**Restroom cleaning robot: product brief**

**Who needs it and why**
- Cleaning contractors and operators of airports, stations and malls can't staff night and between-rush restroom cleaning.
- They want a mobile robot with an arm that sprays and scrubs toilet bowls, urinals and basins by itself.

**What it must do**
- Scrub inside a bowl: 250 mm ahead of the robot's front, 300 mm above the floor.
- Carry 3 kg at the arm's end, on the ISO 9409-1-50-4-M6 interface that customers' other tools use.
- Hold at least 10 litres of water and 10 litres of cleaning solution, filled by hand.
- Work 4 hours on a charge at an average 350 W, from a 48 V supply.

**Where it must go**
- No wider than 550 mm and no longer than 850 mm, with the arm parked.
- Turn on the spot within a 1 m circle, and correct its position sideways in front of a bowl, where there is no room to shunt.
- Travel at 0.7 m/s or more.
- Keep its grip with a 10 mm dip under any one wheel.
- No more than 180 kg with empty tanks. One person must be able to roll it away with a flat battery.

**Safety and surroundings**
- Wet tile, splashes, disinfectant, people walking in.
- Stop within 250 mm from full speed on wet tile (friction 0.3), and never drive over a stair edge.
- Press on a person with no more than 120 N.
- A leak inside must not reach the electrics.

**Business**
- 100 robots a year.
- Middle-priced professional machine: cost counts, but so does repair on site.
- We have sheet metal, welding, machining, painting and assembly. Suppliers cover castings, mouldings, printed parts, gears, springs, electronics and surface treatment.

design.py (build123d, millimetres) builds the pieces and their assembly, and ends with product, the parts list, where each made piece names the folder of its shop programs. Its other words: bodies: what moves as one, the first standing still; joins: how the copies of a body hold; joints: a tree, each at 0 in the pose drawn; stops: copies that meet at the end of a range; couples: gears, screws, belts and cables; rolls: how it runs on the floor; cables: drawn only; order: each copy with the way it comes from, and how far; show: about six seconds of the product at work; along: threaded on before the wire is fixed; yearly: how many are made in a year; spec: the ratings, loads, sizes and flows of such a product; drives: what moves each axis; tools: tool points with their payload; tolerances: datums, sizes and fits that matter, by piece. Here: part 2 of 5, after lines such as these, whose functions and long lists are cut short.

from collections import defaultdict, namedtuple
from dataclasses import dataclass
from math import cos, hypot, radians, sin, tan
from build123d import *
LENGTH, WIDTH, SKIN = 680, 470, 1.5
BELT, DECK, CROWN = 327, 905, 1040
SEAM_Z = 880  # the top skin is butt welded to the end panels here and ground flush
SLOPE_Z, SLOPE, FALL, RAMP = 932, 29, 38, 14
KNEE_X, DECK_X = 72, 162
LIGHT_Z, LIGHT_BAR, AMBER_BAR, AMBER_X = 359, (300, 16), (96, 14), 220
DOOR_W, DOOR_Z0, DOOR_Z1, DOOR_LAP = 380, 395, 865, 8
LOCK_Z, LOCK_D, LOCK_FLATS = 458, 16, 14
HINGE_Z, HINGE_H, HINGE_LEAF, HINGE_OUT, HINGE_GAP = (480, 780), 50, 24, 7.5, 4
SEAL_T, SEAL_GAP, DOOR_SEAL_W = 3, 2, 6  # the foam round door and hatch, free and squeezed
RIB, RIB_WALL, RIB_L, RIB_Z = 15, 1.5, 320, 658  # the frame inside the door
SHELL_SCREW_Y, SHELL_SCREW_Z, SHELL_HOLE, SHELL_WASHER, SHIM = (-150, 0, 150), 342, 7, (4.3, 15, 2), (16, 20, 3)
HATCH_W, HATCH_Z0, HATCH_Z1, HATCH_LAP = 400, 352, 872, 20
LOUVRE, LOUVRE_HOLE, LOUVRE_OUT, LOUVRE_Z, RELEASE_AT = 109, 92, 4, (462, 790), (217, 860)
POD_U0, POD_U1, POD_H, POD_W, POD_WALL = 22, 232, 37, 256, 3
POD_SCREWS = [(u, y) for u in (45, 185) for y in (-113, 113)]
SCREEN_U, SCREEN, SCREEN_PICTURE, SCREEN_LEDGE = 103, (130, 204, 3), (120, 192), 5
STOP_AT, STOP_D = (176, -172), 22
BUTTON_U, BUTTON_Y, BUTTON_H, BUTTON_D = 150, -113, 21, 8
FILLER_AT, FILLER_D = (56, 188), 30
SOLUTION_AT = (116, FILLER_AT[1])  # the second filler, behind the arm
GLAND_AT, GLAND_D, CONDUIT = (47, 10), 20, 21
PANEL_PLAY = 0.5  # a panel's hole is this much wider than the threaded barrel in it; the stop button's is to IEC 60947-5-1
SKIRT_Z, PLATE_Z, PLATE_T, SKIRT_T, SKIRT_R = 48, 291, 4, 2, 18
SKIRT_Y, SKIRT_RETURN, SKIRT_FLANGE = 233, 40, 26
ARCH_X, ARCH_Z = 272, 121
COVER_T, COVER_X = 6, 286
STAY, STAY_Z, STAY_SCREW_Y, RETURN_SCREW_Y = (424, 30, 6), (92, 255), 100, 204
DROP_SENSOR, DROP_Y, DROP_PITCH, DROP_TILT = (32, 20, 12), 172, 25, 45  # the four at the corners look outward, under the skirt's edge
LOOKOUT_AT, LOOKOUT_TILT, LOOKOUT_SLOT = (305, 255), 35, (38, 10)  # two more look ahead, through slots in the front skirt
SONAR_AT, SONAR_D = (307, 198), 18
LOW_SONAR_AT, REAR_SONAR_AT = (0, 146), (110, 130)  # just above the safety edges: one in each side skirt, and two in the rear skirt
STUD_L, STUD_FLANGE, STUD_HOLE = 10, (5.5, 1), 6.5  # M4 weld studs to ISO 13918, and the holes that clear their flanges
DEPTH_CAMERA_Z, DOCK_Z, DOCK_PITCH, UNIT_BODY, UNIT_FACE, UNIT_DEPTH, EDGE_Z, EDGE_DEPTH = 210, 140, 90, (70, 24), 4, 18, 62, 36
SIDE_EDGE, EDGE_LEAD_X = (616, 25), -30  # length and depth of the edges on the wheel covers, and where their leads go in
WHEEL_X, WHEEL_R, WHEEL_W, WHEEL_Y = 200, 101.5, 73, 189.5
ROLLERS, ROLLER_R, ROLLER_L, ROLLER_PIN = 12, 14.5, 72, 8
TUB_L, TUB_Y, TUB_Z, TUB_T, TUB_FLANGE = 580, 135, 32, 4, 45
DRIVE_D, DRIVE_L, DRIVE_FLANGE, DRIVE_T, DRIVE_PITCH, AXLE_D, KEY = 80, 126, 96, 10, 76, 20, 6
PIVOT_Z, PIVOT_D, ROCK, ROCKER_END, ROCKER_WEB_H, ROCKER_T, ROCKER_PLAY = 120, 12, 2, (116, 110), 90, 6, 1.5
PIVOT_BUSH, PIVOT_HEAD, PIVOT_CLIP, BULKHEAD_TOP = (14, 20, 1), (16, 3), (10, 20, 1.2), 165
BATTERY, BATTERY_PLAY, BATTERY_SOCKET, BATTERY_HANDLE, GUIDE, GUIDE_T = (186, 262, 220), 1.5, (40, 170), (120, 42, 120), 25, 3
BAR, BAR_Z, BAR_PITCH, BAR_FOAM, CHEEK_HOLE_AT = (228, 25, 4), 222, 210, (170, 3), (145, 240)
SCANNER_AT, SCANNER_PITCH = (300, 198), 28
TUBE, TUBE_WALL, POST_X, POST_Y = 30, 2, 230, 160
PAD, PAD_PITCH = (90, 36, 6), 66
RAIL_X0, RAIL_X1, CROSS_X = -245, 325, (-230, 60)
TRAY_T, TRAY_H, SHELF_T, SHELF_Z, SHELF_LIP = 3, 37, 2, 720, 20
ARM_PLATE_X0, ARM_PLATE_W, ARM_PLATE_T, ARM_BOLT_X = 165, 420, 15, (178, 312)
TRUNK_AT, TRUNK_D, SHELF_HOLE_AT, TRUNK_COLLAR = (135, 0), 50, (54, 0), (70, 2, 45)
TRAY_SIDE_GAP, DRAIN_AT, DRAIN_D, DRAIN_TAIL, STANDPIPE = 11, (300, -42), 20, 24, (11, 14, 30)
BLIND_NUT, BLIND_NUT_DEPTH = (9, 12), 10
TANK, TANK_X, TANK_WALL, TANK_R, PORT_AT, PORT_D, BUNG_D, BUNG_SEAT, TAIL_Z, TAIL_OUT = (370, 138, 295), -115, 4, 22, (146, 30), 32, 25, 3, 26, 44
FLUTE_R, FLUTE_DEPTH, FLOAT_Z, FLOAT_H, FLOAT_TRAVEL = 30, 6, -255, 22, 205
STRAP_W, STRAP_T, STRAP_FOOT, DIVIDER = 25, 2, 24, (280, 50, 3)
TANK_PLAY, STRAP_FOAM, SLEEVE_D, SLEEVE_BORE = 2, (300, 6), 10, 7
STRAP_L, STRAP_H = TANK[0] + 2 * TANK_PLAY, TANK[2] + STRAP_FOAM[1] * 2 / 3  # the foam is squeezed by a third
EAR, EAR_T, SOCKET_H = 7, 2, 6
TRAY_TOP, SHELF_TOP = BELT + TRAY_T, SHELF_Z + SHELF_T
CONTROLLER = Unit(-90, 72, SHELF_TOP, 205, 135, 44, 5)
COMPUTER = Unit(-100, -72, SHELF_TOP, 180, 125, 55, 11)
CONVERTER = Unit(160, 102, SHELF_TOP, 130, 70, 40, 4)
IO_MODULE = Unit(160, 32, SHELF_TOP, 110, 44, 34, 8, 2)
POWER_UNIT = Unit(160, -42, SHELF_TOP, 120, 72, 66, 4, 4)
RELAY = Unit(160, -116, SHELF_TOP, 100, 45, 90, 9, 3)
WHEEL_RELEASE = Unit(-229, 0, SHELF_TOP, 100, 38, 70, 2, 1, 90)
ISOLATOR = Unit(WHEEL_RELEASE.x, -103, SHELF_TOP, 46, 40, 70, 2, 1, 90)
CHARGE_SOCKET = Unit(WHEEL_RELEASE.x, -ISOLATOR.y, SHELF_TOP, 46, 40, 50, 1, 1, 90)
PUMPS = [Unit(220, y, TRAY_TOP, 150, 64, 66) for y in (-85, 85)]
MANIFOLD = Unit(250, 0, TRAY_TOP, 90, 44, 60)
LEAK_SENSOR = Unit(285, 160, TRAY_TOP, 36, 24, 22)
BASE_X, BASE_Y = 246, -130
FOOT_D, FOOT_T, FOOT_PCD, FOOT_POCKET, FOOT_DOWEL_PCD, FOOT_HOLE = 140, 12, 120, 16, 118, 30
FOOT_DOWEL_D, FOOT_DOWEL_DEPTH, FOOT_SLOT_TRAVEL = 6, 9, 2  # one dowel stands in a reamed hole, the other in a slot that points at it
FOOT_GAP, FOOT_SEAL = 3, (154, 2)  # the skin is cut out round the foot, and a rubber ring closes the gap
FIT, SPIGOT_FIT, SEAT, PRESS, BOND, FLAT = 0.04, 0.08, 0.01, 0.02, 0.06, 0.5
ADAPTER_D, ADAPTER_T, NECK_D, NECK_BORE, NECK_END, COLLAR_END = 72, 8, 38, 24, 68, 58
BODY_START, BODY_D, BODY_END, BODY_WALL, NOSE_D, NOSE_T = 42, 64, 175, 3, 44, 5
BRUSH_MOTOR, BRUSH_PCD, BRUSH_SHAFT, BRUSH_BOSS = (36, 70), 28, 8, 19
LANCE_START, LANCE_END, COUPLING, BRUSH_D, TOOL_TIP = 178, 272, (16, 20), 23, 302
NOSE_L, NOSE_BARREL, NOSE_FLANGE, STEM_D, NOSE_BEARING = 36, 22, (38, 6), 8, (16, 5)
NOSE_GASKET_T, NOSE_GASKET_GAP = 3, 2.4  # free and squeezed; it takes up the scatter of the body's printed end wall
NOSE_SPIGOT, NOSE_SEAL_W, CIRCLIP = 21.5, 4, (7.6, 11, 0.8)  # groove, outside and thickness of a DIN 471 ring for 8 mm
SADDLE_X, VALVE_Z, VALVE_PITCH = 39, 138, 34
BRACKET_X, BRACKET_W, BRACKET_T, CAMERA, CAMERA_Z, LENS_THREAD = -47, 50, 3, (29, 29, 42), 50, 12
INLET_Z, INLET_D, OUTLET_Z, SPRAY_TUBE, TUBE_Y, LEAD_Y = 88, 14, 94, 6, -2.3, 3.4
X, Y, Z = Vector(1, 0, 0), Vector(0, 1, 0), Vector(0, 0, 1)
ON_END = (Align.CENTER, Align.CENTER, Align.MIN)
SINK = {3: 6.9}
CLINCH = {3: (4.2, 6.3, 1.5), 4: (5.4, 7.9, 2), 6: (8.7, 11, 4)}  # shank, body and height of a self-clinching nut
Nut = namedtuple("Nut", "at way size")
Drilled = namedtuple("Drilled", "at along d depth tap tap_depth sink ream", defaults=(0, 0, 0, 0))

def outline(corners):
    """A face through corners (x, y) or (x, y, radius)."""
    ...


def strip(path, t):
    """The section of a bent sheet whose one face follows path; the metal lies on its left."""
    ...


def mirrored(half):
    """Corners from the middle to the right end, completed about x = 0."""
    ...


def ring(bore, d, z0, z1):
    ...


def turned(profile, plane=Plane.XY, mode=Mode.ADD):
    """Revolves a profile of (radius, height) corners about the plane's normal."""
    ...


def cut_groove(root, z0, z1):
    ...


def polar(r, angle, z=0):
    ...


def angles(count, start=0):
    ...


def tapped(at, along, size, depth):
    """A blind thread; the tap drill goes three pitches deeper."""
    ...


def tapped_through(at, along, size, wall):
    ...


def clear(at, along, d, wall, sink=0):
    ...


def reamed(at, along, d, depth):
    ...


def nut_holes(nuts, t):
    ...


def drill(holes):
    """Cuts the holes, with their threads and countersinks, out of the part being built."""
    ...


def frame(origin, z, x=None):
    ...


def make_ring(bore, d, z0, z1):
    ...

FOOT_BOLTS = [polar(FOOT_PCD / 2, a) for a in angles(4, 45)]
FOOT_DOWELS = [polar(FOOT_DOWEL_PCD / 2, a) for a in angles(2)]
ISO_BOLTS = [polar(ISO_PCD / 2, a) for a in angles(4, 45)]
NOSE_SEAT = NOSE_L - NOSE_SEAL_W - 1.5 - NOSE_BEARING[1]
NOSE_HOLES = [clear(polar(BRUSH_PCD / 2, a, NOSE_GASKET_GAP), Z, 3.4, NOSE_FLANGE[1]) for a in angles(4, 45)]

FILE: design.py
def nose_profile():
    """z = 0 is the body's end. The spigot passes its wall, stands on the motor's face and centres on the motor's boss; the bearing goes in from the front, against a shoulder."""
    pilot, seat, rim, barrel = BRUSH_BOSS / 2 + SEAT, (NOSE_BEARING[0] - SEAT) / 2, NOSE_FLANGE[0] / 2, NOSE_BARREL / 2
    return [(pilot + 0.3, -NOSE_T), (NOSE_SPIGOT / 2, -NOSE_T), (NOSE_SPIGOT / 2, NOSE_GASKET_GAP), (rim, NOSE_GASKET_GAP), (rim, NOSE_FLANGE[1] - 1), (rim - 1, NOSE_FLANGE[1]), (barrel, NOSE_FLANGE[1]),
            (barrel, NOSE_L - 2), (barrel - 2, NOSE_L), (seat + 0.3, NOSE_L), (seat, NOSE_L - 0.3), (seat, NOSE_SEAT), (7, NOSE_SEAT), (7, NOSE_SEAT - 1.5), (9, NOSE_SEAT - 1.5), (9, 3 - NOSE_T),
            (pilot, 3 - NOSE_T), (pilot, 0.3 - NOSE_T)]


def make_nose():
    """The scrubbing force goes from the lance through circlip and bearing into this shoulder, and not into the motor's shaft."""
    with BuildPart() as nose:
        turned(nose_profile())
        drill(NOSE_HOLES)
    return nose.part


def make_nose_gasket():
    with BuildPart() as gasket:
        with BuildSketch():
            Circle(NOSE_FLANGE[0] / 2)  # at its free thickness
            Circle(NOSE_SPIGOT / 2, mode=Mode.SUBTRACT)
            with PolarLocations(BRUSH_PCD / 2, 4, 45):
                Circle(1.7, mode=Mode.SUBTRACT)
        extrude(amount=NOSE_GASKET_T)
    return gasket.part


def make_circlip():
    root, outside, t = CIRCLIP
    with BuildPart() as clip:
        with BuildSketch():
            with Locations((-0.3, 0)):
                Circle(outside / 2 - 0.3)
            with Locations((root / 2 + 1.4, 0)), GridLocations(0, 3.6, 1, 2):
                Circle(1.5)
                Circle(0.6, mode=Mode.SUBTRACT)
            Circle(root / 2, mode=Mode.SUBTRACT)
            Rectangle(outside, 0.8, align=(Align.MIN, Align.CENTER), mode=Mode.SUBTRACT)
        extrude(amount=t)
    return clip.part


BRUSH_MOTOR_HOLES = [tapped(polar(BRUSH_PCD / 2, a), -Z, 3, 6) for a in angles(4, 45)]


def make_brush_motor():
    with BuildPart() as motor:
        d, length = BRUSH_MOTOR
        turned([(0, -length), (d / 2 - 2, -length), (d / 2, 2 - length), (d / 2, 0), (BRUSH_BOSS / 2, 0), (BRUSH_BOSS / 2, 2), (BRUSH_SHAFT / 2 + 0.03, 2), (BRUSH_SHAFT / 2 + 0.03, -14), (0, -14)])
        drill(BRUSH_MOTOR_HOLES)
    return motor.part


def make_brush_shaft():
    with BuildPart() as shaft:
        turned(ring(0, BRUSH_SHAFT - FIT / 2, -14, 22))
        with Locations((BRUSH_SHAFT / 2, 0, 16)):
            Box(2, BRUSH_SHAFT, 12, mode=Mode.SUBTRACT)
    return shaft.part


STEM_SEAT, STEM_FIT = (BODY_END + NOSE_SEAT - LANCE_START, BODY_END + NOSE_L + 1 - LANCE_START), 0.004  # k5 for the 688 bearing, and on under the lip seal
LANCE_GROOVE = (CIRCLIP[0], STEM_SEAT[0] + NOSE_BEARING[1], STEM_SEAT[0] + NOSE_BEARING[1] + CIRCLIP[2] + 0.1)


def lance_profile(stock=0):
    """Coupling, bearing seat and stem; stock is left on the seat for grinding."""
    r, seat, stem, length = COUPLING[0] / 2, (STEM_D + STEM_FIT) / 2 + stock, STEM_D / 2 - 0.05, LANCE_END - LANCE_START
    return [(0, 0), (r - 0.5, 0), (r, 0.5), (r, COUPLING[1]), (STEM_D / 2 + 0.8, COUPLING[1]), (STEM_D / 2 + 0.8, STEM_SEAT[0]), (seat, STEM_SEAT[0]), (seat, STEM_SEAT[1]), (stem, STEM_SEAT[1] + 0.5), (stem, length), (0, length)]


SET_SCREW_Z = 8
LANCE_HOLES = [reamed((0, 0, 0), Z, BRUSH_SHAFT, 16), tapped_through((COUPLING[0] / 2, 0, SET_SCREW_Z), -X, 4, 4.8), tapped((0, 0, LANCE_END - LANCE_START), -Z, 4, 10)]


def make_lance():
    with BuildPart() as lance:
        turned(lance_profile())
        cut_groove(*LANCE_GROOVE)
        drill(LANCE_HOLES)
    return lance.part


def make_brush():
    with BuildPart() as brush:
        length = TOOL_TIP - LANCE_END
        turned([(0, -8), (2, -8), (2, 0), (6, 0), (BRUSH_D / 2, 6, 5), (BRUSH_D / 2, length, 7), (0, length)])
        with Locations((0, 0, length / 2)), PolarLocations(BRUSH_D / 2, 10):
            Box(5, 1.2, length, mode=Mode.SUBTRACT)
    return brush.part


def make_spray_valve():
    """On its foot at z = 0, with the inlet toward -x and the nozzle's port toward +x."""
    with BuildPart() as valve:
        with BuildSketch():
            RectangleRounded(VALVE_PITCH + 8, 18, 3)
            with GridLocations(VALVE_PITCH, 0, 2, 1):
                Circle(1.6, mode=Mode.SUBTRACT)
        extrude(amount=2)
        with BuildSketch():
            RectangleRounded(22, 20, 3)
        extrude(amount=18)
        turned(ring(0, 14, 18, 27))
        turned(ring(0, 8, 0, 9), Plane((2, 0, 12), z_dir=X), Mode.SUBTRACT)
        turned(ring(0, 5, 0, 6), Plane((-5, 0, 12), z_dir=-X), Mode.SUBTRACT)
    return valve.part


def make_tube_fitting():
    with BuildPart() as fitting:
        turned([(1.2, -4), (2.5, -4), (2.5, 0), (5, 0), (5, 13), (SPRAY_TUBE / 2, 13), (SPRAY_TUBE / 2, 2), (1.2, 2)])
    return fitting.part


def make_nozzle():
    with BuildPart() as nozzle:
        turned([(0, -6), (4, -6), (4, 0), (5, 0), (5, 4), (3.5, 4), (3.5, 14), (0, 14)])
        turned([(0, -9), (10, -9, 5), (10, 7, 3), (6, 9), (4, 17), (0, 17)], Plane((0, 0, 20), z_dir=(0.5, 0, 1)))
    return nozzle.part


CAMERA_SCREWS = [Vector(BRACKET_X + BRACKET_T, 0, CAMERA_Z + k * 11) for k in (-1, 1)]
CAMERA_HOLES = [tapped((CAMERA[0] / 2, 0, k * 11), -X, 3, 6) for k in (-1, 1)]


def make_camera_bracket():
    with BuildPart() as bracket:
        path = [(-9, ADAPTER_T), (BRACKET_X, ADAPTER_T, 2 * BRACKET_T), (BRACKET_X, CAMERA_Z + 24)]
        extrude(Plane.XZ * strip(path[::-1], BRACKET_T), amount=BRACKET_W / 2, both=True)
        drill([clear((0, 0, ADAPTER_T - 1), Z, NECK_D + 1, BRACKET_T), *(clear(p + Z * ADAPTER_T, Z, 6.6, BRACKET_T) for p in ISO_BOLTS[1:3]), *(clear(p, -X, 3.4, BRACKET_T) for p in CAMERA_SCREWS)])
    return bracket.part


def make_camera():
    with BuildPart() as camera:
        with BuildSketch():
            RectangleRounded(*CAMERA[:2], 2)
        extrude(amount=CAMERA[2] / 2, both=True)
        turned(ring(0, 9, -CAMERA[2] / 2 - 7, -CAMERA[2] / 2))
        turned(ring(0, LENS_THREAD, CAMERA[2] / 2 - 7, CAMERA[2] / 2), mode=Mode.SUBTRACT)  # S-mount
        drill(CAMERA_HOLES)
    return camera.part


def make_lens():
    with BuildPart() as lens:
        turned([(0, -5), (LENS_THREAD / 2, -5), (LENS_THREAD / 2, 0), (10, 0), (10, 4), (11.5, 4), (11.5, 17), (9, 17), (8, 15), (0, 15)])
    return lens.part


# ---------------------------------------------------------------- chassis
AXLE_Z = WHEEL_R
PLATE_TOP, TUB_FLOOR = PLATE_Z + PLATE_T, TUB_Z + TUB_T
CORNERS = [(sx, sy) for sx in (-1, 1) for sy in (-1, 1)]
PAD_BOLTS = [(sx * POST_X + k * PAD_PITCH / 2, sy * POST_Y) for sx, sy in CORNERS for k in (-1, 1)]
DRIVE_BOLTS = [(a * DRIVE_PITCH / 2, b * DRIVE_PITCH / 2) for a, b in CORNERS]
HALF_TURNS = [Rot(0, 0, 0), Rot(0, 0, 180)]


SKIRT_X = LENGTH / 2 - 2
STAY_X = SKIRT_X - SKIRT_T - STAY[2]
CHEEK_NUTS = {k: [Nut((WHEEL_X + a, k * (TUB_Y - TUB_T), AXLE_Z + b), -Y * k, 6) for a, b in DRIVE_BOLTS] for k in (-1, 1)}
CHEEK_HOLES = [tapped_through((k * BAR_PITCH / 2, -TUB_Y, BAR_Z), Y, 4, TUB_T) for k in (-1, 1)]
LOOKOUTS = {k: frame((LOOKOUT_AT[0], k * TUB_Y, LOOKOUT_AT[1]), Y * k, polar(-k, LOOKOUT_TILT).rotate(Axis.X, 90)) for k in (-1, 1)}
DROP_HOLES = [tapped((j * DROP_PITCH / 2, 0, 0), Z, 3, 8) for j in (-1, 1)]
LOOKOUT_HOLES = {k: [clear((seat * Pos(h.at)).position, -Y * k, 3.4, TUB_T) for h in DROP_HOLES] for k, seat in LOOKOUTS.items()}
BULKHEAD_X = ROCKER_END[0] / 2 + ROCKER_PLAY
ROCKER_STOP = PIVOT_Z + (AXLE_Z + ROCKER_END[1] / 2 - PIVOT_Z) * cos(radians(ROCK)) + TUB_Y * sin(radians(ROCK))
BATTERY_X, BATTERY_TOP, TUB_W = BATTERY[0] / 2 + BATTERY_PLAY, TUB_FLOOR + BATTERY[2] + BATTERY_PLAY, 2 * (TUB_Y - TUB_T)
BATTERY_Y = (TUB_W - BATTERY[1]) / 2 - BAR_FOAM[1] * 2 / 3  # the foam at both its ends is squeezed by a third


def make_chassis_cheek(far=False):
    """The rocker's end moves in the rear window and stops on its top; the legs reach out to the skirt stays. The battery slides in through the near cheek, between the wheels"""
    low, high, sill = STAY_Z[0] + STAY[1] / 2, STAY_Z[1] - STAY[1] / 2, TUB_FLOOR + TUB_T
    with BuildPart() as cheek:
        extrude(Plane.YZ * strip([(-TUB_Y - TUB_FLANGE, PLATE_Z - TUB_T), (-TUB_Y, PLATE_Z - TUB_T, 5), (-TUB_Y, TUB_Z)], TUB_T), amount=STAY_X, both=True)
        with BuildSketch(Plane.XZ):
            with Locations((WHEEL_X, AXLE_Z)):
                Circle(DRIVE_D / 2 + 0.3)
            with Locations((-WHEEL_X, (sill + ROCKER_STOP) / 2)):
                RectangleRounded(2 * BULKHEAD_X, ROCKER_STOP - sill, 3)
            with Locations((0, (low + high) / 2)), GridLocations(TUB_L + 100, 0, 2, 1):
                RectangleRounded(100, high - low, 10)
            with Locations((0, high + STAY[1] + 50)), GridLocations(TUB_L + 100, 0, 2, 1):
                RectangleRounded(100, 100, 5)
            if not far:
                with Locations(CHEEK_HOLE_AT):
                    Circle(TRUNK_D / 2)
                with Locations((0, (TUB_FLOOR + BATTERY_TOP) / 2)):
                    RectangleRounded(2 * BATTERY_X, BATTERY_TOP - TUB_FLOOR, 4)
        extrude(amount=WIDTH, mode=Mode.SUBTRACT)
        drill([*([] if far else CHEEK_HOLES), *LOOKOUT_HOLES[-1], *nut_holes(CHEEK_NUTS[-1], TUB_T), *(clear((x, y, PLATE_Z), -Z, 6.6, TUB_T) for x, y in PAD_BOLTS if y < 0)])
        if far:
            mirror(about=Plane.XZ, mode=Mode.REPLACE)
    return cheek.part


def make_battery_guide():
    """Four of these angles run from cheek to cheek along the battery's edges"""
    with BuildPart() as guide:
        extrude(outline([(0, 0), (GUIDE, 0), (GUIDE, GUIDE_T), (GUIDE_T, GUIDE_T), (GUIDE_T, GUIDE), (0, GUIDE)]), amount=TUB_W, dir=Z)
    return guide.part


# The rear drives sit on a rocker that swings about x, so all four wheels keep a tiled floor. Its plates have the pivot at their origin
BULKHEAD_HOLES = [reamed((0, 0, ROCKER_T), -Z, PIVOT_D, ROCKER_T + 1)]
ROCKER_WEB_HOLES = [reamed((0, 0, ROCKER_T), -Z, PIVOT_BUSH[0], ROCKER_T + 1)]
ROCKER_END_HOLES = [tapped_through((a, b, 0), -Z, 6, ROCKER_T) for a, b in DRIVE_BOLTS]


def make_pivot_plate(width, bottom, top, holes):
    with BuildPart() as plate:
        with BuildSketch():
            with Locations((0, (bottom + top) / 2 - PIVOT_Z)):
                Rectangle(width, top - bottom)
        extrude(amount=ROCKER_T)
        drill(holes)
    return plate.part


def make_pivot_bulkhead():
    return make_pivot_plate(TUB_W, TUB_FLOOR, BULKHEAD_TOP, BULKHEAD_HOLES)


def make_rocker_web():
    return make_pivot_plate(2 * (TUB_Y - ROCKER_T), AXLE_Z - ROCKER_WEB_H / 2, AXLE_Z + ROCKER_WEB_H / 2, ROCKER_WEB_HOLES)


def make_rocker_end():
    """z = 0 is the face that the drive is screwed to."""
    with BuildPart() as end:
        with BuildSketch():
            RectangleRounded(*ROCKER_END, 6)
            Circle(DRIVE_D / 2 + 0.3, mode=Mode.SUBTRACT)
        extrude(amount=-ROCKER_T)
        drill(ROCKER_END_HOLES)
    return end.part


PIN_GRIP = 2 * (BULKHEAD_X + ROCKER_T) + 0.5
PIN_GROOVE = (PIVOT_CLIP[0], PIN_GRIP, PIN_GRIP + PIVOT_CLIP[2] + 0.05)  # for a DIN 6799 clip
PIN_PROFILE = [(0, -PIVOT_HEAD[1]), (PIVOT_HEAD[0] / 2 - 0.5, -PIVOT_HEAD[1]), (PIVOT_HEAD[0] / 2, 0.5 - PIVOT_HEAD[1]), (PIVOT_HEAD[0] / 2, 0), ((PIVOT_D - FIT) / 2, 0),
               ((PIVOT_D - FIT) / 2, PIN_GRIP + 4.5), (PIVOT_D / 2 - 1, PIN_GRIP + 5.5), (0, PIN_GRIP + 5.5)]


def make_pivot_pin():
    with BuildPart() as pin:
        turned(PIN_PROFILE)
        cut_groove(*PIN_GROOVE)
    return pin.part


def make_pivot_bush():
    d, flange, t = PIVOT_BUSH
    with BuildPart() as bush:
        turned([((PIVOT_D + FIT) / 2, -ROCKER_T), ((d + FIT) / 2, -ROCKER_T), ((d + FIT) / 2, 0), (flange / 2, 0), (flange / 2, t), ((PIVOT_D + FIT) / 2, t)])
    return bush.part


def make_e_clip():
    root, outside, t = PIVOT_CLIP
    with BuildPart() as clip:
        with BuildSketch():
            Circle(outside / 2)
            Circle(root / 2, mode=Mode.SUBTRACT)
            Rectangle(outside, 0.85 * root, align=(Align.MIN, Align.CENTER), mode=Mode.SUBTRACT)
        extrude(amount=t)
    return clip.part


def make_chassis_floor():
    with BuildPart() as floor:
        with BuildSketch(Plane.XY.offset(TUB_Z)):
            Rectangle(TUB_L, TUB_W)
        extrude(amount=TUB_T)
    return floor.part


DROP_SCREWS = [polar(j * DROP_PITCH / 2, k * DROP_TILT, STAY[2] / 2) + X * (k * DROP_Y) for k, j in CORNERS]
STAY_HOLES = [*(tapped_through((k * y, 0, STAY[2] / 2), -Z, 4, STAY[2]) for y in (STAY_SCREW_Y, RETURN_SCREW_Y) for k in (-1, 1)), *(clear(p, -Z, 3.4, STAY[2], SINK[3]) for p in DROP_SCREWS)]
BAR_HOLES = [clear((k * BAR_PITCH / 2, 0, BAR[2] / 2), -Z, 4.5, BAR[2]) for k in (-1, 1)]


def make_flat_bar(size, holes):
    """The skirt stay and the battery bar"""
    with BuildPart() as bar:
        Box(*size)
        drill(holes)
    return bar.part


def make_drop_sensor():
    """z = 0 lies on the stay or the cheek; it looks along -y"""
    with BuildPart() as sensor:
        with BuildSketch():
            RectangleRounded(*DROP_SENSOR[:2], 2)
        extrude(amount=DROP_SENSOR[2])
        with Locations(Plane((0, -DROP_SENSOR[1] / 2, DROP_SENSOR[2] / 2), x_dir=X, z_dir=-Y)), GridLocations(10, 0, 2, 1):
            Cylinder(3.5, 1, align=ON_END)
        drill(DROP_HOLES)
    return sensor.part


def make_foam(length, t):
    with BuildPart() as foam:
        Box(length, STRAP_W, t, align=ON_END)  # at its free thickness
    return foam.part


SCANNER_SCREWS = [Vector(k * SCANNER_PITCH / 2, 0, 0) for k in (-1, 1)]
SCANNER_HOLES = [tapped(p, Z, 3, 6) for p in SCANNER_SCREWS]


def make_chassis_plate():
    with BuildPart() as plate:
        with BuildSketch(Plane.XY.offset(PLATE_Z)):
            RectangleRounded(LENGTH - 4, 2 * SKIRT_Y, SKIRT_R)
            with Locations(*PAD_BOLTS):
                Circle(3.3, mode=Mode.SUBTRACT)
            with Locations(TRUNK_AT):
                Circle(TRUNK_D / 2, mode=Mode.SUBTRACT)
            with Locations(DRAIN_AT):
                Circle(DRAIN_D / 2, mode=Mode.SUBTRACT)
            with Locations(*(Vector(SCANNER_AT) * k for k in (-1, 1))):
                Circle(6, mode=Mode.SUBTRACT)
                with Locations(*SCANNER_SCREWS):
                    Circle(2, mode=Mode.SUBTRACT)
        extrude(amount=PLATE_T)
    return plate.part


UNIT_NUTS = [Nut((SKIRT_X - SKIRT_T, k * DOCK_PITCH / 2, z), -X, 4) for z in (DEPTH_CAMERA_Z, DOCK_Z) for k in (-1, 1)]
LOOKOUT_SLOT_Z = round(LOOKOUT_AT[1] - (SKIRT_X - SKIRT_T / 2 - LOOKOUT_AT[0]) / tan(radians(LOOKOUT_TILT)))
REAR_SONARS = [Vector(SKIRT_X, k * REAR_SONAR_AT[0], REAR_SONAR_AT[1]) for k in (-1, 1)]
SIDE_SONARS = [Vector(x, -SKIRT_Y, z) for x, z in (SONAR_AT, LOW_SONAR_AT)]


def make_skirt_side():
    straight, lip = SKIRT_X - SKIRT_R - 4, PLATE_Z - 7
    with BuildPart() as skirt:
        extrude(Plane.XY.offset(SKIRT_Z) * strip(mirrored([(SKIRT_X, -SKIRT_Y, SKIRT_R), (SKIRT_X, SKIRT_RETURN - SKIRT_Y)]), SKIRT_T), amount=PLATE_Z - SKIRT_Z, dir=Z)
        with BuildSketch(Plane.XZ):
            with Locations((0, lip + 10)):
                Rectangle(2 * straight + 5, 20)
            with Locations((0, ARCH_Z - 60)):
                RectangleRounded(2 * ARCH_X, 120, 20)
            with Locations(SONAR_AT, LOW_SONAR_AT):
                Circle((SONAR_D + PANEL_PLAY) / 2)
        extrude(amount=WIDTH, mode=Mode.SUBTRACT)
        extrude(Plane.YZ * strip([(SKIRT_FLANGE - SKIRT_Y, PLATE_Z), (-SKIRT_Y, PLATE_Z, 2 * SKIRT_T), (-SKIRT_Y, lip)], SKIRT_T), amount=straight, both=True)
        drill([clear((k * SKIRT_X, -RETURN_SCREW_Y, z), -X * k, 5.5, SKIRT_T) for k in (-1, 1) for z in STAY_Z])
    return skirt.part


def make_skirt_end(front):
    with BuildPart() as skirt:
        extrude(Plane.XZ * strip([(SKIRT_X, SKIRT_Z), (SKIRT_X, PLATE_Z, 2 * SKIRT_T), (SKIRT_X - SKIRT_FLANGE, PLATE_Z)], SKIRT_T), amount=SKIRT_Y - SKIRT_RETURN - 0.5, both=True)
        drill([clear((SKIRT_X, k * STAY_SCREW_Y, z), -X, 5.5, SKIRT_T) for k in (-1, 1) for z in STAY_Z])
        if front:
            with BuildSketch(Plane.YZ.offset(SKIRT_X)):
                with Locations((0, DEPTH_CAMERA_Z), (0, DOCK_Z)):
                    RectangleRounded(UNIT_BODY[0] + 1, UNIT_BODY[1] + 1, 3)
                with Locations((0, LOOKOUT_SLOT_Z)), GridLocations(2 * TUB_Y + DROP_SENSOR[2], 0, 2, 1):
                    SlotOverall(*LOOKOUT_SLOT, rotation=90)
            extrude(amount=-SKIRT_T, mode=Mode.SUBTRACT)
            drill([*nut_holes(UNIT_NUTS, SKIRT_T), clear((SKIRT_X, 0, EDGE_Z), -X, 8, SKIRT_T)])
        else:
            drill([clear((SKIRT_X, 0, EDGE_Z), -X, 8, SKIRT_T), *(clear(p, -X, SONAR_D + PANEL_PLAY, SKIRT_T) for p in REAR_SONARS)])
    return skirt.part


# Its foot runs on under the side sensor, and backs the safety edge over its whole length
COVER_HALF = [(316, SKIRT_Z, 6), (316, 84, 12), (COVER_X, 114, 12), (COVER_X, 200, 28), (208, 238, 120), (132, 204, 80), (72, 128, 70)]
COVER_OUTLINE = COVER_HALF + [(-x, z, r) for x, z, r in COVER_HALF[::-1]]
COVER_EDGE = 3


def make_wheel_cover():
    with BuildPart() as cover:
        extrude(outline(COVER_OUTLINE), amount=COVER_T, dir=Z)
        fillet(cover.edges().group_by(Axis.Z)[-1], COVER_EDGE)
        drill([clear((EDGE_LEAD_X, EDGE_Z, COVER_T), -Z, 8, COVER_T)])
    return cover.part


STRAP_SCREW_X = STRAP_L / 2 + STRAP_T + STRAP_FOOT - 9


def make_strap():
    with BuildPart() as strap:
        x = STRAP_L / 2
        path = mirrored([(x, STRAP_H, STRAP_T), (x, 0, 2 * STRAP_T), (x + STRAP_T + STRAP_FOOT, 0)])
        extrude(Plane.XZ * strip(path, STRAP_T), amount=STRAP_W / 2, both=True)
        drill([clear((k * STRAP_SCREW_X, 0, 0), Z, STUD_HOLE, STRAP_T) for k in (-1, 1)])
    return strap.part


def make_battery():
    with BuildPart() as battery:
        Box(*BATTERY, align=ON_END)
        fillet(battery.edges(), 5)
        with Locations((BATTERY_SOCKET[0], -BATTERY[1] / 2 - 7, BATTERY_SOCKET[1] - TUB_FLOOR)):
            Box(36, 14, 36)
        width, out, height = BATTERY_HANDLE
        with BuildSketch(Plane.XY.offset(height - TUB_FLOOR)):
            with Locations((0, -BATTERY[1] / 2)):
                RectangleRounded(width, 2 * out, 16)
                RectangleRounded(width - 20, 2 * out - 20, 6, mode=Mode.SUBTRACT)
        extrude(amount=8, both=True)
    return battery.part


def make_wheel_drive():
    """z = 0 is the face that bears on the tub; the shaft points along +z."""
    with BuildPart() as drive:
        r = DRIVE_D / 2
        turned([(0, -DRIVE_L), (r - 3, -DRIVE_L), (r, 3 - DRIVE_L), (r, -52), (r - 3, -50), (r - 3, -44), (r, -42), (r, 0), (0, 0)])
        with BuildSketch():
            RectangleRounded(DRIVE_FLANGE, DRIVE_FLANGE, 8)
            with Locations(*DRIVE_BOLTS):
                Circle(3.3, mode=Mode.SUBTRACT)
        extrude(amount=DRIVE_T)
        turned(ring(0, 54, DRIVE_T, DRIVE_T + 5))
        turned(ring(0, 26.06, -30, DRIVE_T + 5), mode=Mode.SUBTRACT)
        with Locations((0, r - 3, -47)):
            Box(12, 4, 5)
    return drive.part


HUB_Z, HUB_END = WHEEL_Y - WHEEL_W / 2 - TUB_Y, WHEEL_Y - TUB_Y + 14
AXLE_HOLES = [tapped((0, 0, HUB_END - 1), -Z, 6, 18)]


def make_wheel_axle():
    with BuildPart() as axle:
        turned([(0, -30), (13, -30), (13, HUB_Z), (AXLE_D / 2 - 0.01, HUB_Z), (AXLE_D / 2 - 0.01, HUB_END - 1.6), (AXLE_D / 2 - 0.6, HUB_END - 1), (0, HUB_END - 1)])
        with BuildSketch(Plane.YZ):
            with Locations((0, HUB_Z + 24)):
                SlotOverall(36, KEY, rotation=90)
        extrude(amount=AXLE_D / 2 + 2.5)
        drill(AXLE_HOLES)
    return axle.part


def roller_places(hand):
    return [Rot(0, 0, a) * Pos(WHEEL_R - ROLLER_R, 0, 0) * Rot(45 * hand, 0, 0) for a in angles(ROLLERS)]


def make_wheel_hub(hand):
    """Hub, side plates and roller pins of a mecanum wheel; hand is 1 or -1"""
    with BuildPart() as hub:
        with Locations(*roller_places(hand)):
            Cylinder(ROLLER_PIN / 2, 1.414 * (WHEEL_W - 3))
        for side in (-1, 1):
            z = side * (WHEEL_W / 2 - 1.5)
            with BuildSketch(Plane.XY.offset(z)):
                Circle(WHEEL_R - 12)
                with PolarLocations(0, ROLLERS), Locations((WHEEL_R - ROLLER_R - 1, -hand * z)):
                    Circle(7)
                Circle(30, mode=Mode.SUBTRACT)
            extrude(amount=1.5, both=True)
        split(bisect_by=Plane.XY.offset(WHEEL_W / 2), keep=Keep.BOTTOM)
        split(bisect_by=Plane.XY.offset(-WHEEL_W / 2), keep=Keep.TOP)
        end = HUB_END - HUB_Z - WHEEL_W / 2
        turned([(AXLE_D / 2, -WHEEL_W / 2), (34, -WHEEL_W / 2), (34, WHEEL_W / 2), (26, WHEEL_W / 2), (26, end), (AXLE_D / 2, end)])
        with Locations((AXLE_D / 2, 0, 0)):
            Box(5.6, KEY + FIT, WHEEL_W, mode=Mode.SUBTRACT)
    return hub.part


def make_roller():
    end = WHEEL_R - hypot(WHEEL_R - ROLLER_R, ROLLER_L / 2 * sin(radians(45))) - 0.2
    with BuildPart() as roller:
        with BuildSketch(Plane.XZ):
            with BuildLine():
                ThreePointArc((end, -ROLLER_L / 2), (ROLLER_R, 0), (end, ROLLER_L / 2))
                Polyline((end, ROLLER_L / 2), (ROLLER_PIN / 2 + 0.03, ROLLER_L / 2), (ROLLER_PIN / 2 + 0.03, -ROLLER_L / 2), (end, -ROLLER_L / 2))
            make_face()
        revolve(axis=Axis.Z)
    return roller.part


def make_scanner():
    with BuildPart() as scanner:
        turned([(0, 0), (17, 0), (17, 1), (27, 1), (27, 10), (23, 12), (22, 30, 3), (0, 30)])
        drill(SCANNER_HOLES)
    return scanner.part


def make_panel_part(hole, behind, d, height):
    """A round part that goes into a panel's hole; z = 0 is the panel's face."""
    with BuildPart() as part:
        turned([(0, -behind), (hole / 2, -behind), (hole / 2, 0), (d / 2, 0), (d / 2, height, min(height / 2, d / 8)), (0, height)])
    return part.part


def make_skirt_unit():
    """The case of the charging block and of the depth camera; only its flange stands outside the skirt"""
    with BuildPart() as case:
        with BuildSketch():
            RectangleRounded(DOCK_PITCH + 16, UNIT_BODY[1] + 8, 5)
            with GridLocations(DOCK_PITCH, 0, 2, 1):
                Circle(2.25, mode=Mode.SUBTRACT)
        extrude(amount=UNIT_FACE)
        with BuildSketch():
            RectangleRounded(*UNIT_BODY, 3)
        extrude(amount=-UNIT_DEPTH)
    return case.part


def make_contact():
    with BuildPart() as contact:
        Box(26, 20, 2, align=ON_END)
    return contact.part


def make_safety_edge(length, depth):
    with BuildPart() as edge:
        extrude(Plane.XZ * outline([(0, -12), (depth, -10, 8), (depth, 10, 8), (0, 12)]), amount=length / 2, both=True)
    return edge.part


# ---------------------------------------------------------------- frame and equipment
RAIL_TOP = DECK - SKIN - ARM_PLATE_T
POST_Z = PLATE_TOP + PAD[2]
POST_L, CROSS_L, RAIL_L = RAIL_TOP - TUBE - POST_Z, 2 * POST_Y - TUBE, RAIL_X1 - RAIL_X0
TUBE_R = 3
PAD_HOLES = [tapped_through((k * PAD_PITCH / 2, 0, 0), Z, 6, PAD[2]) for k in (-1, 1)]
RAIL_HOLES = [clear((0, TUBE / 2, x - RAIL_X0), -Y, SLEEVE_D + 0.2, TUBE) for x in ARM_BOLT_X]
VENT_HOLES = [clear((TUBE / 2, 0, 100), -X, 4, TUBE_WALL)]


def make_frame_tube(length, holes, side=TUBE, wall=TUBE_WALL):
    with BuildPart() as tube:
        with BuildSketch():
            RectangleRounded(side, side, TUBE_R)
            RectangleRounded(side - 2 * wall, side - 2 * wall, TUBE_R - wall, mode=Mode.SUBTRACT)
        extrude(amount=length)
        drill(holes)
    return tube.part


def make_post_pad():
    with BuildPart() as pad:
        with BuildSketch():
            RectangleRounded(*PAD[:2], 3)
        extrude(amount=PAD[2])
        drill(PAD_HOLES)
    return pad.part


def unit_place(unit):
    return Pos(unit.x, unit.y, unit.z) * Rot(0, 0, unit.turn)


def ear_spots(unit):
    return [(unit_place(unit) * Pos(k * (unit.length / 2 + EAR), 0)).position for k in (-1, 1)]


TANK_Y = [k * (TANK[1] / 2 + DIVIDER[2] / 2 + TANK_PLAY) for k in (-1, 1)]
TRAY_X, TRAY_Y = LENGTH / 2 - SKIN - SHIM[2], WIDTH / 2 - SKIN - TRAY_SIDE_GAP

TANK_SCREWS = [Vector(TANK_X + k * STRAP_SCREW_X, y, TRAY_TOP) for y in TANK_Y for k in (-1, 1)]
TRAY_STUDS = TANK_SCREWS + [p for u in (*PUMPS, MANIFOLD, LEAK_SENSOR) for p in ear_spots(u)]
RIM_NUTS = [Nut((k * (TRAY_X - TRAY_T), y, SHELL_SCREW_Z), -X * k, 4) for k in (-1, 1) for y in SHELL_SCREW_Y]
SHELF_UNITS = (CONTROLLER, COMPUTER, CONVERTER, IO_MODULE, POWER_UNIT, RELAY, WHEEL_RELEASE, ISOLATOR, CHARGE_SOCKET)
SHELF_NUTS = [Nut(p - Z * SHELF_T, -Z, 4) for u in SHELF_UNITS for p in ear_spots(u)]


def make_drip_tray():
    """Its corners, the posts, the trunk's collar and the blind nuts in its rims are welded tight, and what stands in it is held by weld studs, so no screw pierces it.
    Round tanks and pumps it holds 5 litres; the leak sensor stops the pumps, and more than that runs down the standpipe and past the electrics."""
    relief = 2 * TRAY_T + 0.5
    with BuildPart() as tray:
        for plane, half, along in ((Plane.XZ, TRAY_X, TRAY_Y), (Plane.YZ, TRAY_Y, TRAY_X)):
            extrude(plane * strip(mirrored([(half, BELT, 2 * TRAY_T), (half, BELT + TRAY_H)]), TRAY_T), amount=along - relief, both=True)
            with BuildSketch(plane):
                with Locations((0, BELT + (relief + TRAY_H) / 2)), GridLocations(2 * half - TRAY_T, 0, 2, 1):
                    Rectangle(TRAY_T, TRAY_H - relief)
            extrude(amount=along - TRAY_T - 0.2, both=True)
        with BuildSketch(Plane.XY.offset(BELT)):
            with GridLocations(2 * POST_X, 2 * POST_Y, 2, 2):
                RectangleRounded(TUBE + 0.4, TUBE + 0.4, TUBE_R)
            with Locations(TRUNK_AT):
                Circle(TRUNK_D / 2)
            with Locations(DRAIN_AT):
                Circle((DRAIN_D + PANEL_PLAY) / 2)
        extrude(amount=TRAY_T, mode=Mode.SUBTRACT)
        drill(nut_holes(RIM_NUTS, TRAY_T))
    return tray.part


def make_trunk_collar():
    """Stands higher than the tray's rim, so that no leak runs down the cables."""
    d, wall, height = TRUNK_COLLAR
    return make_ring(d - 2 * wall, d, 0, height)


def make_drain():
    with BuildPart() as drain:
        bore, tail = STANDPIPE[0] / 2, STANDPIPE[1] / 2
        turned([(bore, -DRAIN_TAIL), (tail, -DRAIN_TAIL), (tail, -9), (DRAIN_D / 2, -9), (DRAIN_D / 2, 0), (14, 0), (13, 1.5), (tail, 1.5), (tail, -6), (bore, -6)])
    return drain.part


def make_standpipe():
    """Plugs into the drain, and is pulled out through the hatch to empty the tray."""
    bore, d, height = STANDPIPE
    return make_ring(bore, d + FIT, -6, height)


def make_weld_stud():
    flange, t = STUD_FLANGE
    with BuildPart() as stud:
        turned([(0, 0), (flange / 2, 0), (flange / 2, t), (2, t), (2, STUD_L - 0.5), (1.5, STUD_L), (0, STUD_L)])
    return stud.part


def make_flange_nut():
    with BuildPart() as nut:
        with BuildSketch():
            RegularPolygon(3.5, 6, major_radius=False)
        extrude(amount=4.5)
        turned([(0, 0), (5, 0), (5, 0.8), (3.4, 1.6), (0, 1.6)])
        turned(ring(0, 4, 0, 4.5), mode=Mode.SUBTRACT)
    return nut.part


def make_blind_nut():
    (d, length), pilot = BLIND_NUT, CLINCH[4][0] / 2 - 0.1
    with BuildPart() as nut:
        turned([(2, -0.9), (pilot, -0.9), (pilot, 0), (d / 2, 0), (d / 2, length, 1), (0, length), (0, BLIND_NUT_DEPTH), (2, BLIND_NUT_DEPTH)])
    return nut.part


def make_grommet(t):
    r = TRUNK_D / 2
    with BuildPart() as grommet:
        turned([(r - 4, -3, 1), (r - 1, -3), (r + 0.8, 0), (r, 0), (r, t), (r + 3, t), (r + 3, t + 2.5, 1.5), (r - 4, t + 2.5, 1.5)])
    return grommet.part


def make_tank_divider():
    with BuildPart() as divider:
        extrude(outline(mirrored([(DIVIDER[0] / 2, 0), (DIVIDER[0] / 2, DIVIDER[1], 15)])), amount=DIVIDER[2], dir=Z)
    return divider.part


def make_shelf():
    with BuildPart() as shelf:
        section = mirrored([(CROSS_L / 2, SHELF_TOP, 2 * SHELF_T), (CROSS_L / 2, SHELF_TOP - SHELF_LIP)])
        extrude(Plane.YZ * strip(section[::-1], SHELF_T), amount=POST_X + TUBE / 2 + 5, both=True)
        drill([*nut_holes(SHELF_NUTS, SHELF_T), clear((*SHELF_HOLE_AT, SHELF_TOP), -Z, TRUNK_D, SHELF_T)])
    return shelf.part


BASE = Vector(BASE_X, BASE_Y, 0)
ARM_BOLTS = [Vector(x, k * POST_Y, 0) for x in ARM_BOLT_X for k in (-1, 1)]
ARM_PLATE_HOLES = [*(tapped_through(BASE + p + Z * ARM_PLATE_T, -Z, 8, ARM_PLATE_T) for p in FOOT_BOLTS), *(reamed(BASE + p + Z * ARM_PLATE_T, -Z, FOOT_DOWEL_D, 10) for p in FOOT_DOWELS),
                   *(tapped_through(p, Z, 6, ARM_PLATE_T) for p in ARM_BOLTS)]


def make_arm_plate():
    with BuildPart() as plate:
        with BuildSketch():
            with Locations(((ARM_PLATE_X0 + RAIL_X1) / 2, 0)):
                RectangleRounded(RAIL_X1 - ARM_PLATE_X0, ARM_PLATE_W, 8)
            with Locations(BASE):
                Circle(FOOT_HOLE / 2, mode=Mode.SUBTRACT)
        extrude(amount=ARM_PLATE_T)
        drill(ARM_PLATE_HOLES)
    return plate.part


PORTS = [Vector(k * PORT_AT[0], -k * PORT_AT[1], TANK[2]) for k in (-1, 1)]


def tank_body(wall=0):
    with BuildPart() as body:
        with Locations((0, 0, TANK[2] / 2)):
            Box(*(v - 2 * wall for v in TANK))
        fillet(body.edges(), TANK_R - wall)
        with GridLocations(TANK[0] / 3, TANK[1] + 2 * (FLUTE_R - FLUTE_DEPTH), 2, 2):
            Cylinder(FLUTE_R + wall, TANK[2], align=ON_END, mode=Mode.SUBTRACT)
    return body.part


TANK_HOLES = [clear(p, -Z, PORT_D, TANK_WALL + 2) for p in PORTS]


def make_tank():
    skin, room = tank_body(), tank_body(TANK_WALL)
    with BuildPart() as tank:
        add(skin)
        add(room, mode=Mode.SUBTRACT)
        drill(TANK_HOLES)
    return tank.part


def make_tank_grommet():
    """Buttons into a port, with room for the wall's scatter; the bung squeezes it against the hole."""
    r, bore, barb = PORT_D / 2, BUNG_D / 2 - 0.5, -TANK_WALL - 0.8
    with BuildPart() as grommet:
        turned([(bore, -10), (r - 1, -10), (r + 0.8, barb), (r, barb), (r, 0), (r + 4, 0), (r + 4, BUNG_SEAT, 1), (bore, BUNG_SEAT)])
    return grommet.part


def make_filler_bung():
    """An elbow with its hose tail toward +x. The float valve on top lets the air out and shuts when the tank is full, so the water backs up in the filler; its inside is not drawn"""
    r = BUNG_D / 2
    with BuildPart() as bung:
        turned([(0, -12), (r - 1, -12), (r, -10), (r, BUNG_SEAT), (r + 4, BUNG_SEAT), (r + 4, BUNG_SEAT + 3), (r, BUNG_SEAT + 3), (r, TAIL_Z + 14, 3), (7, TAIL_Z + 14), (7, TAIL_Z + 30, 2), (0, TAIL_Z + 30)])
        tail = Plane((0, 0, TAIL_Z), z_dir=X)
        turned(ring(0, 20, 0, TAIL_OUT), tail)
        turned(ring(0, 18, -12, TAIL_Z + 10), mode=Mode.SUBTRACT)
        turned(ring(0, 17, 0, TAIL_OUT), tail, Mode.SUBTRACT)
    return bung.part


def make_suction_lance():
    """Its tube reaches to the tank's floor; two collars stop the level float, which it reads over the whole height."""
    r, reach = BUNG_D / 2, TANK[2] - 10
    with BuildPart() as lance:
        turned([(3, -reach), (4.5, -reach), (4.5, -12), (r - 1, -12), (r, -10), (r, BUNG_SEAT), (r + 4, BUNG_SEAT), (r + 4, BUNG_SEAT + 3), (4.5, BUNG_SEAT + 3), (4.5, TAIL_Z), (3, TAIL_Z)])
        for z in (FLOAT_Z - 2, FLOAT_Z + FLOAT_H + FLOAT_TRAVEL):
            turned(ring(8, 14, z, z + 2))
    return lance.part


def ears(unit):
    with BuildSketch() as sketch:
        RectangleRounded(unit.length + 4 * EAR, min(unit.width, 40), 3)
        with GridLocations(unit.length + 2 * EAR, 0, 2, 1):
            Circle(STUD_HOLE / 2 if unit.z == TRAY_TOP else 2.25, mode=Mode.SUBTRACT)
    return sketch.sketch


def socket_grid(unit):
    """The sockets on a unit's lid, one for each lead."""
    return GridLocations(unit.length / (unit.columns + 0.5), unit.width / unit.rows, unit.columns, unit.rows)


def make_case(unit, fins=0):
    foot = ears(unit)
    with BuildPart() as case:
        extrude(foot, amount=EAR_T)
        with BuildSketch():
            RectangleRounded(unit.length, unit.width, 4)
        extrude(amount=unit.height)
        if fins:
            with Locations(*((0, k * unit.width / 3.4, unit.height) for k in (-1, 1))), GridLocations(0, 6, 1, fins):
                Box(unit.length, 3, 14, mode=Mode.SUBTRACT)
        with Locations((0, 0, unit.height)), socket_grid(unit):
            Box(min(18, 0.7 * unit.length / unit.columns), 12, SOCKET_H, align=ON_END)
    return case.part


def door_face(unit):
    """The side of a unit that faces the rear door."""
    return Plane((0, unit.width / 2, unit.height / 2), x_dir=X, z_dir=Y)


def make_switch_case(unit):
    """The wheel release or the battery isolator, with its latching knob."""
    case, face = make_case(unit), door_face(unit)
    with BuildPart() as switch:
        add(case)
        turned(ring(0, 28, 0, 6), face)
        with Locations(face):
            Box(7, 26, 20, align=ON_END)
    return switch.part


def make_charging_socket():
    """Takes the charger's round plug: two poles and a pilot pair."""
    case, face = make_case(CHARGE_SOCKET), door_face(CHARGE_SOCKET)
    with BuildPart() as socket:
        add(case)
        turned(ring(22, 28, 0, 12), face)
        with BuildSketch(face), PolarLocations(6, 4, 45):
            Circle(1.5)
        extrude(amount=-10, mode=Mode.SUBTRACT)
    return socket.part


def make_pump():
    unit = PUMPS[0]
    foot = ears(unit)
    with BuildPart() as pump:
        extrude(foot, amount=EAR_T)
        Box(unit.length - 20, 30, 10, align=ON_END)
        turned([(0, -unit.length / 2), (unit.width / 2, -unit.length / 2, 5), (unit.width / 2, -25), (26, -22), (26, unit.length / 2, 6), (0, unit.length / 2)], Plane((0, 0, unit.height - unit.width / 2), z_dir=X))
        with Locations((-62, 0, unit.height - 6), (-38, 0, unit.height - 6)):
            Cylinder(6, 16, align=ON_END)
    return pump.part


def make_manifold():
    unit = MANIFOLD
    foot = ears(unit)
    with BuildPart() as manifold:
        extrude(foot, amount=EAR_T)
        Box(unit.length, unit.width, 26, align=ON_END)
        with GridLocations(unit.length / 2, 0, 2, 1):
            Cylinder(14, unit.height + 6, align=ON_END)
        Cylinder(6, 38, align=ON_END)
    return manifold.part


# ---------------------------------------------------------------- shell
KNEE_Z = DECK + (DECK_X - KNEE_X) * tan(radians(RAMP))
CROWN_X0 = -LENGTH / 2 + (CROWN - SLOPE_Z) / tan(radians(SLOPE))
CROWN_X1 = KNEE_X - (CROWN - KNEE_Z) / tan(radians(FALL))
TOP_LINE = [(LENGTH / 2, DECK, 5), (DECK_X, DECK, 80), (KNEE_X, KNEE_Z, 150), (CROWN_X1, CROWN, 90), (CROWN_X0, CROWN, 100), (-LENGTH / 2, SLOPE_Z, 45)]
SIDE_OUTLINE = [(-LENGTH / 2, BELT), (LENGTH / 2, BELT), *TOP_LINE]
LIGHTS = [(0, LIGHT_BAR), (-AMBER_X, AMBER_BAR), (AMBER_X, AMBER_BAR)]


def heading(angle):
    """The direction in the side view that rises by angle from +x."""
    return Vector(cos(radians(angle)), 0, sin(radians(angle)))


def slant(x, z, angle):
    return Plane((x, 0, z), x_dir=heading(angle), z_dir=heading(angle + 90))


CONSOLE, DOWNHILL, APRON = slant(-LENGTH / 2, SLOPE_Z, SLOPE), slant(CROWN_X1, CROWN, -FALL), slant(KNEE_X, KNEE_Z, -RAMP)


def make_side_panel():
    with BuildPart() as panel:
        with BuildSketch():
            add(outline(SIDE_OUTLINE))
            for x, (length, height) in LIGHTS:
                with Locations((x, LIGHT_Z)):
                    RectangleRounded(length + 0.4, height + 0.4, 3, mode=Mode.SUBTRACT)
        extrude(amount=SKIN, dir=Z)
    return panel.part


def make_top_skin():
    with BuildPart() as skin:
        extrude(Plane.XZ * strip([(LENGTH / 2, SEAM_Z), *TOP_LINE, (-LENGTH / 2, SEAM_Z)], SKIN), amount=WIDTH / 2 - SKIN, both=True)
        on = lambda plane, spot, d: clear(plane.from_local_coords(spot), -plane.z_dir, d, SKIN)
        drill([on(CONSOLE, STOP_AT, STOP_D + PANEL_PLAY), on(CONSOLE, (SCREEN_U, 0), 60), *(on(CONSOLE, p, 3.4) for p in POD_SCREWS), *(on(DOWNHILL, p, FILLER_D + PANEL_PLAY) for p in (FILLER_AT, SOLUTION_AT)),
               on(APRON, GLAND_AT, GLAND_D + PANEL_PLAY), on(Plane(BASE + Z * DECK), (0, 0), FOOT_D + 2 * FOOT_GAP)])
    return skin.part


def end_panel_sketch():
    with BuildSketch() as sketch:
        with Locations((0, (BELT + SEAM_Z) / 2)):
            Rectangle(WIDTH - 2 * SKIN, SEAM_Z - BELT)
        with Locations(*((y, SHELL_SCREW_Z) for y in SHELL_SCREW_Y)):
            Circle(SHELL_HOLE / 2, mode=Mode.SUBTRACT)  # wide enough for the scatter of both weldments
    return sketch.sketch


def make_shim():
    """A pack of leaves, pushed up between shell and tray once the shell is lowered, as thick as the gap asks for"""
    with BuildPart() as shim:
        with BuildSketch():
            with Locations((0, -3)):
                RectangleRounded(*SHIM[:2], 2)
            with Locations((0, 5)):
                SlotCenterToCenter(10, 4.5, rotation=90, mode=Mode.SUBTRACT)
        extrude(amount=SHIM[2])
    return shim.part


HATCH_H, HATCH_Z = HATCH_Z1 - HATCH_Z0, (HATCH_Z0 + HATCH_Z1) / 2
HATCH_SCREWS = [(a * (HATCH_W - HATCH_LAP) / 2, HATCH_Z + b * (HATCH_H / 2 - 30)) for a in (-1, 1) for b in (-1, 0, 1)]
FRONT_NUTS = [Nut((*p, 0), -Z, 4) for p in HATCH_SCREWS]


def make_front_panel():
    blank = end_panel_sketch()
    with BuildPart() as panel:
        extrude(blank, amount=SKIN)
        with BuildSketch():
            with Locations((0, HATCH_Z)):
                RectangleRounded(HATCH_W - 2 * HATCH_LAP, HATCH_H - 2 * HATCH_LAP, 10)
            with Locations(RELEASE_AT):
                Circle((BUTTON_D + PANEL_PLAY) / 2)
        extrude(amount=SKIN, mode=Mode.SUBTRACT)
        drill(nut_holes(FRONT_NUTS, SKIN))
    return panel.part


def make_hatch():
    """Opens the way to pumps, valves, fuses and relays; its two louvres let air in low and out high"""
    with BuildPart() as hatch:
        with BuildSketch():
            with Locations((0, HATCH_Z)):
                RectangleRounded(HATCH_W, HATCH_H, 10)
            with Locations(*HATCH_SCREWS):
                Circle(2.5, mode=Mode.SUBTRACT)
            with Locations(*((0, z) for z in LOUVRE_Z)):
                RectangleRounded(LOUVRE_HOLE, LOUVRE_HOLE, 1, mode=Mode.SUBTRACT)
        extrude(amount=SKIN)
    return hatch.part


def make_louvre():
    """Snaps into the hatch; its blades fall outward, with a filter mat behind them"""
    half, clear_w, barb = LOUVRE_HOLE / 2 - 0.2, LOUVRE_HOLE - 8, -SKIN - 0.1
    with BuildPart() as louvre:
        with BuildSketch():
            RectangleRounded(LOUVRE, LOUVRE, 5)
        extrude(amount=LOUVRE_OUT)
        with BuildSketch():
            RectangleRounded(2 * half, 2 * half, 2)
        extrude(amount=-14)
        extrude(Plane.XZ * outline(mirrored([(half, -6), (half + 0.7, barb)])), amount=12, both=True)
        with BuildSketch(Plane.YZ):
            with GridLocations(12, 0, 7, 1):
                add(outline([(-8, LOUVRE_OUT), (0, LOUVRE_OUT), (10, -8), (2, -8)]))
        extrude(amount=clear_w / 2, both=True, mode=Mode.SUBTRACT)
    return louvre.part


def make_seal_frame(width, height, strip_w, holes=()):
    """Foam strip laid round an opening, at its free thickness; z = 0 is the face that it is stuck to"""
    with BuildPart() as seal:
        with BuildSketch():
            RectangleRounded(width, height, 14)
            RectangleRounded(width - 2 * strip_w, height - 2 * strip_w, 8, mode=Mode.SUBTRACT)
        extrude(amount=-SEAL_T)
        if holes:
            drill([clear((x, z - HATCH_Z, 0), -Z, 5, SEAL_T) for x, z in holes])
    return seal.part


# The rear panel and the door lie in their own planes: x is the robot's -y, y its z, and z points out.
HINGE_Y = DOOR_W / 2 + HINGE_GAP
HINGE_SCREWS = [(side * 18, k * 15) for side in (-1, 1) for k in (-1, 1)]
REAR_NUTS, DOOR_NUTS = ([Nut((u - HINGE_Y, z + v, 0), -Z, 3) for z in HINGE_Z for u, v in HINGE_SCREWS if u * side > 0] for side in (-1, 1))
DOOR_Z = (DOOR_Z0 + DOOR_Z1) / 2


def make_rear_panel():
    blank = end_panel_sketch()
    with BuildPart() as panel:
        extrude(blank, amount=SKIN)
        with BuildSketch():
            with Locations((0, DOOR_Z)):
                RectangleRounded(DOOR_W - 2 * DOOR_LAP, DOOR_Z1 - DOOR_Z0 - 2 * DOOR_LAP, 10)
        extrude(amount=SKIN, mode=Mode.SUBTRACT)
        drill(nut_holes(REAR_NUTS, SKIN))
    return panel.part


def make_door():
    with BuildSketch() as lock_hole:
        with Locations((0, LOCK_Z)):
            Circle(LOCK_D / 2 + 0.15)
            Rectangle(LOCK_FLATS + 0.3, 2 * LOCK_D, mode=Mode.INTERSECT)
    with BuildPart() as door:
        with BuildSketch():
            with Locations((0, DOOR_Z)):
                RectangleRounded(DOOR_W, DOOR_Z1 - DOOR_Z0, 14)
            add(lock_hole.sketch, mode=Mode.SUBTRACT)
        extrude(amount=SKIN)
        drill(nut_holes(DOOR_NUTS, SKIN))
    return door.part


RIB_HOLES = [clear((RIB / 2, 0, 30), -X, 4, RIB_WALL)]


def make_door_rib():
    """Four of these are welded to a frame on the door's back, which keeps its free corner from twisting open"""
    return make_frame_tube(RIB_L, RIB_HOLES, RIB, RIB_WALL)


def make_hinge_leaf(moving):
    """The pin lies along y through the origin; the leaves' faces meet when the door is wide open."""
    side, thick = (1, HINGE_OUT - SEAL_GAP - SKIN) if moving else (-1, HINGE_OUT)
    pin = Plane((0, 0, 0), x_dir=X, z_dir=Y)
    with BuildPart() as leaf:
        with Locations((side * HINGE_LEAF / 2 + side * 2, 0, -thick / 2)):
            Box(HINGE_LEAF - 4, HINGE_H, thick)
        for y0, y1 in [(-9.9, 9.9)] if moving else [(-HINGE_H / 2, -10), (10, HINGE_H / 2)]:
            turned(ring(0, 7.6, y0, y1), pin)
            with Locations((side * 2.5, (y0 + y1) / 2, -1.75)):
                Box(5, y1 - y0, 3.5)
        turned(ring(0, 4 + 0.06 * moving, -10, 10), pin, Mode.SUBTRACT if moving else Mode.ADD)
        drill([clear((u, v, 0), -Z, 3.4, thick, SINK[3]) for u, v in HINGE_SCREWS if u * side > 0])
    return leaf.part


def make_lock_body():
    with BuildPart() as body:
        turned([(4.53, -10), (LOCK_D / 2, -10), (LOCK_D / 2, 0), (12, 0), (11, 4), (4.53, 4)])
        with Locations((0, 0, -5)), GridLocations(LOCK_FLATS + 2, 0, 2, 1):
            Box(2, LOCK_D, 10, mode=Mode.SUBTRACT)
    return body.part


LOCK_HOLES = [tapped((0, 0, -13), Z, 4, 9)]


def make_lock_handle():
    with BuildPart() as handle:
        turned(ring(0, 9, -10.2, 5))
        with Locations((0, 0, -13)):
            Box(6, 6, 2.8, align=ON_END)
        with BuildSketch(Plane.XY.offset(4.1)):
            with Locations((0, -20)):
                SlotOverall(70, 16, rotation=90)
        extrude(amount=9)
        fillet(handle.edges().group_by(Axis.Z)[-1], 3)
        drill(LOCK_HOLES)
    return handle.part


def make_lock_cam():
    with BuildPart() as cam:
        sill, grip = LOCK_Z - DOOR_Z0 - DOOR_LAP, 2 * SKIN + SEAL_GAP
        extrude(Plane.YZ * strip([(-sill - 12, -grip - 3), (-sill + 6, -grip - 3), (-24, -13.2), (10, -13.2)], 3), amount=8, both=True)
        for k in (-1, 1):  # ramps, which draw the door the last 2 mm onto its seal
            extrude(Plane.XZ * outline([(2 * k, -grip), (8 * k, -grip - 2), (8 * k, -grip)]), amount=sill + 12, dir=-Y, mode=Mode.SUBTRACT)
        with Locations((0, 0, -12)):
            Box(6.05, 6.05, 4, mode=Mode.SUBTRACT)
    return cam.part


def make_panel_nut(d):
    with BuildPart() as nut:
        with BuildSketch():
            RegularPolygon(d / 2 + 3, 6, major_radius=False)
            Circle(d / 2, mode=Mode.SUBTRACT)
        extrude(amount=-4)
    return nut.part


def make_light(length, height):
    """z = 0 lies on the inside of the panel; the lens stands through its slot."""
    with BuildPart() as light:
        with BuildSketch():
            RectangleRounded(length + 20, height + 2, 2)
        extrude(amount=-8)
        with BuildSketch():
            RectangleRounded(length, height, 3)
        extrude(amount=SKIN + 1.5)
    return light.part


def make_console_pod():
    """Built on the console's slope: x runs up the slope, z stands square to it."""
    cabinet = CONSOLE.location.inverse() * extrude(Plane.XZ * outline(SIDE_OUTLINE), amount=WIDTH, both=True)
    with BuildPart() as pod:
        for wall, mode in ((0, Mode.ADD), (POD_WALL, Mode.SUBTRACT)):
            side = outline([(POD_U0 - 12 + wall, -30), (POD_U1 + 44 - 1.3 * wall, -30), (POD_U1 - 0.4 * wall, POD_H - wall, 30 - wall), (POD_U0 + 3 + wall, POD_H - wall, 12 - wall)])
            block = Solid.extrude(Plane.XZ.offset(wall - POD_W / 2) * side, -Y * (POD_W - 2 * wall))
            add(block.fillet(7 - wall, [e for e in block.edges() if abs(e.center().Y) > 1 and e.center().Z > -29]), mode=mode)
        with BuildSketch(Plane.XY.offset(POD_H)):
            with Locations((SCREEN_U, 0)):
                RectangleRounded(SCREEN[0] + 6, SCREEN[1] + 6, 6)
        extrude(amount=-SCREEN[2] - POD_WALL)
        with Locations(*POD_SCREWS):
            Cylinder(4.5, POD_H - 2, align=ON_END)
        add(cabinet, mode=Mode.SUBTRACT)
        for size, depth in ((0.6, SCREEN[2]), (-2 * SCREEN_LEDGE, POD_H / 2)):
            with BuildSketch(Plane.XY.offset(POD_H)):
                with Locations((SCREEN_U, 0)):
                    RectangleRounded(SCREEN[0] + size, SCREEN[1] + size, 3)
            extrude(amount=-depth, mode=Mode.SUBTRACT)
        drill([*(Drilled(Vector(p), Z, 2.3, 11) for p in POD_SCREWS), *(clear(p.origin, -p.z_dir, BUTTON_D + PANEL_PLAY, POD_WALL) for p in BUTTONS)])
    return pod.part


BUTTONS = [Plane((BUTTON_U, BUTTON_Y, POD_H)), Plane((BUTTON_U + 3, -POD_W / 2, BUTTON_H), z_dir=-Y)]


def make_screen():
    with BuildPart() as screen:
        with BuildSketch():
            RectangleRounded(*SCREEN[:2], 3)
        extrude(amount=SCREEN[2] - 1)
        with BuildSketch():
            RectangleRounded(SCREEN[0] - 2 * SCREEN_LEDGE - 1, SCREEN[1] - 2 * SCREEN_LEDGE - 1, 3)
        extrude(amount=-14)
    return screen.part


def make_screen_glass():
    with BuildPart() as glass:
        Box(*SCREEN_PICTURE, 1, align=ON_END)
    return glass.part
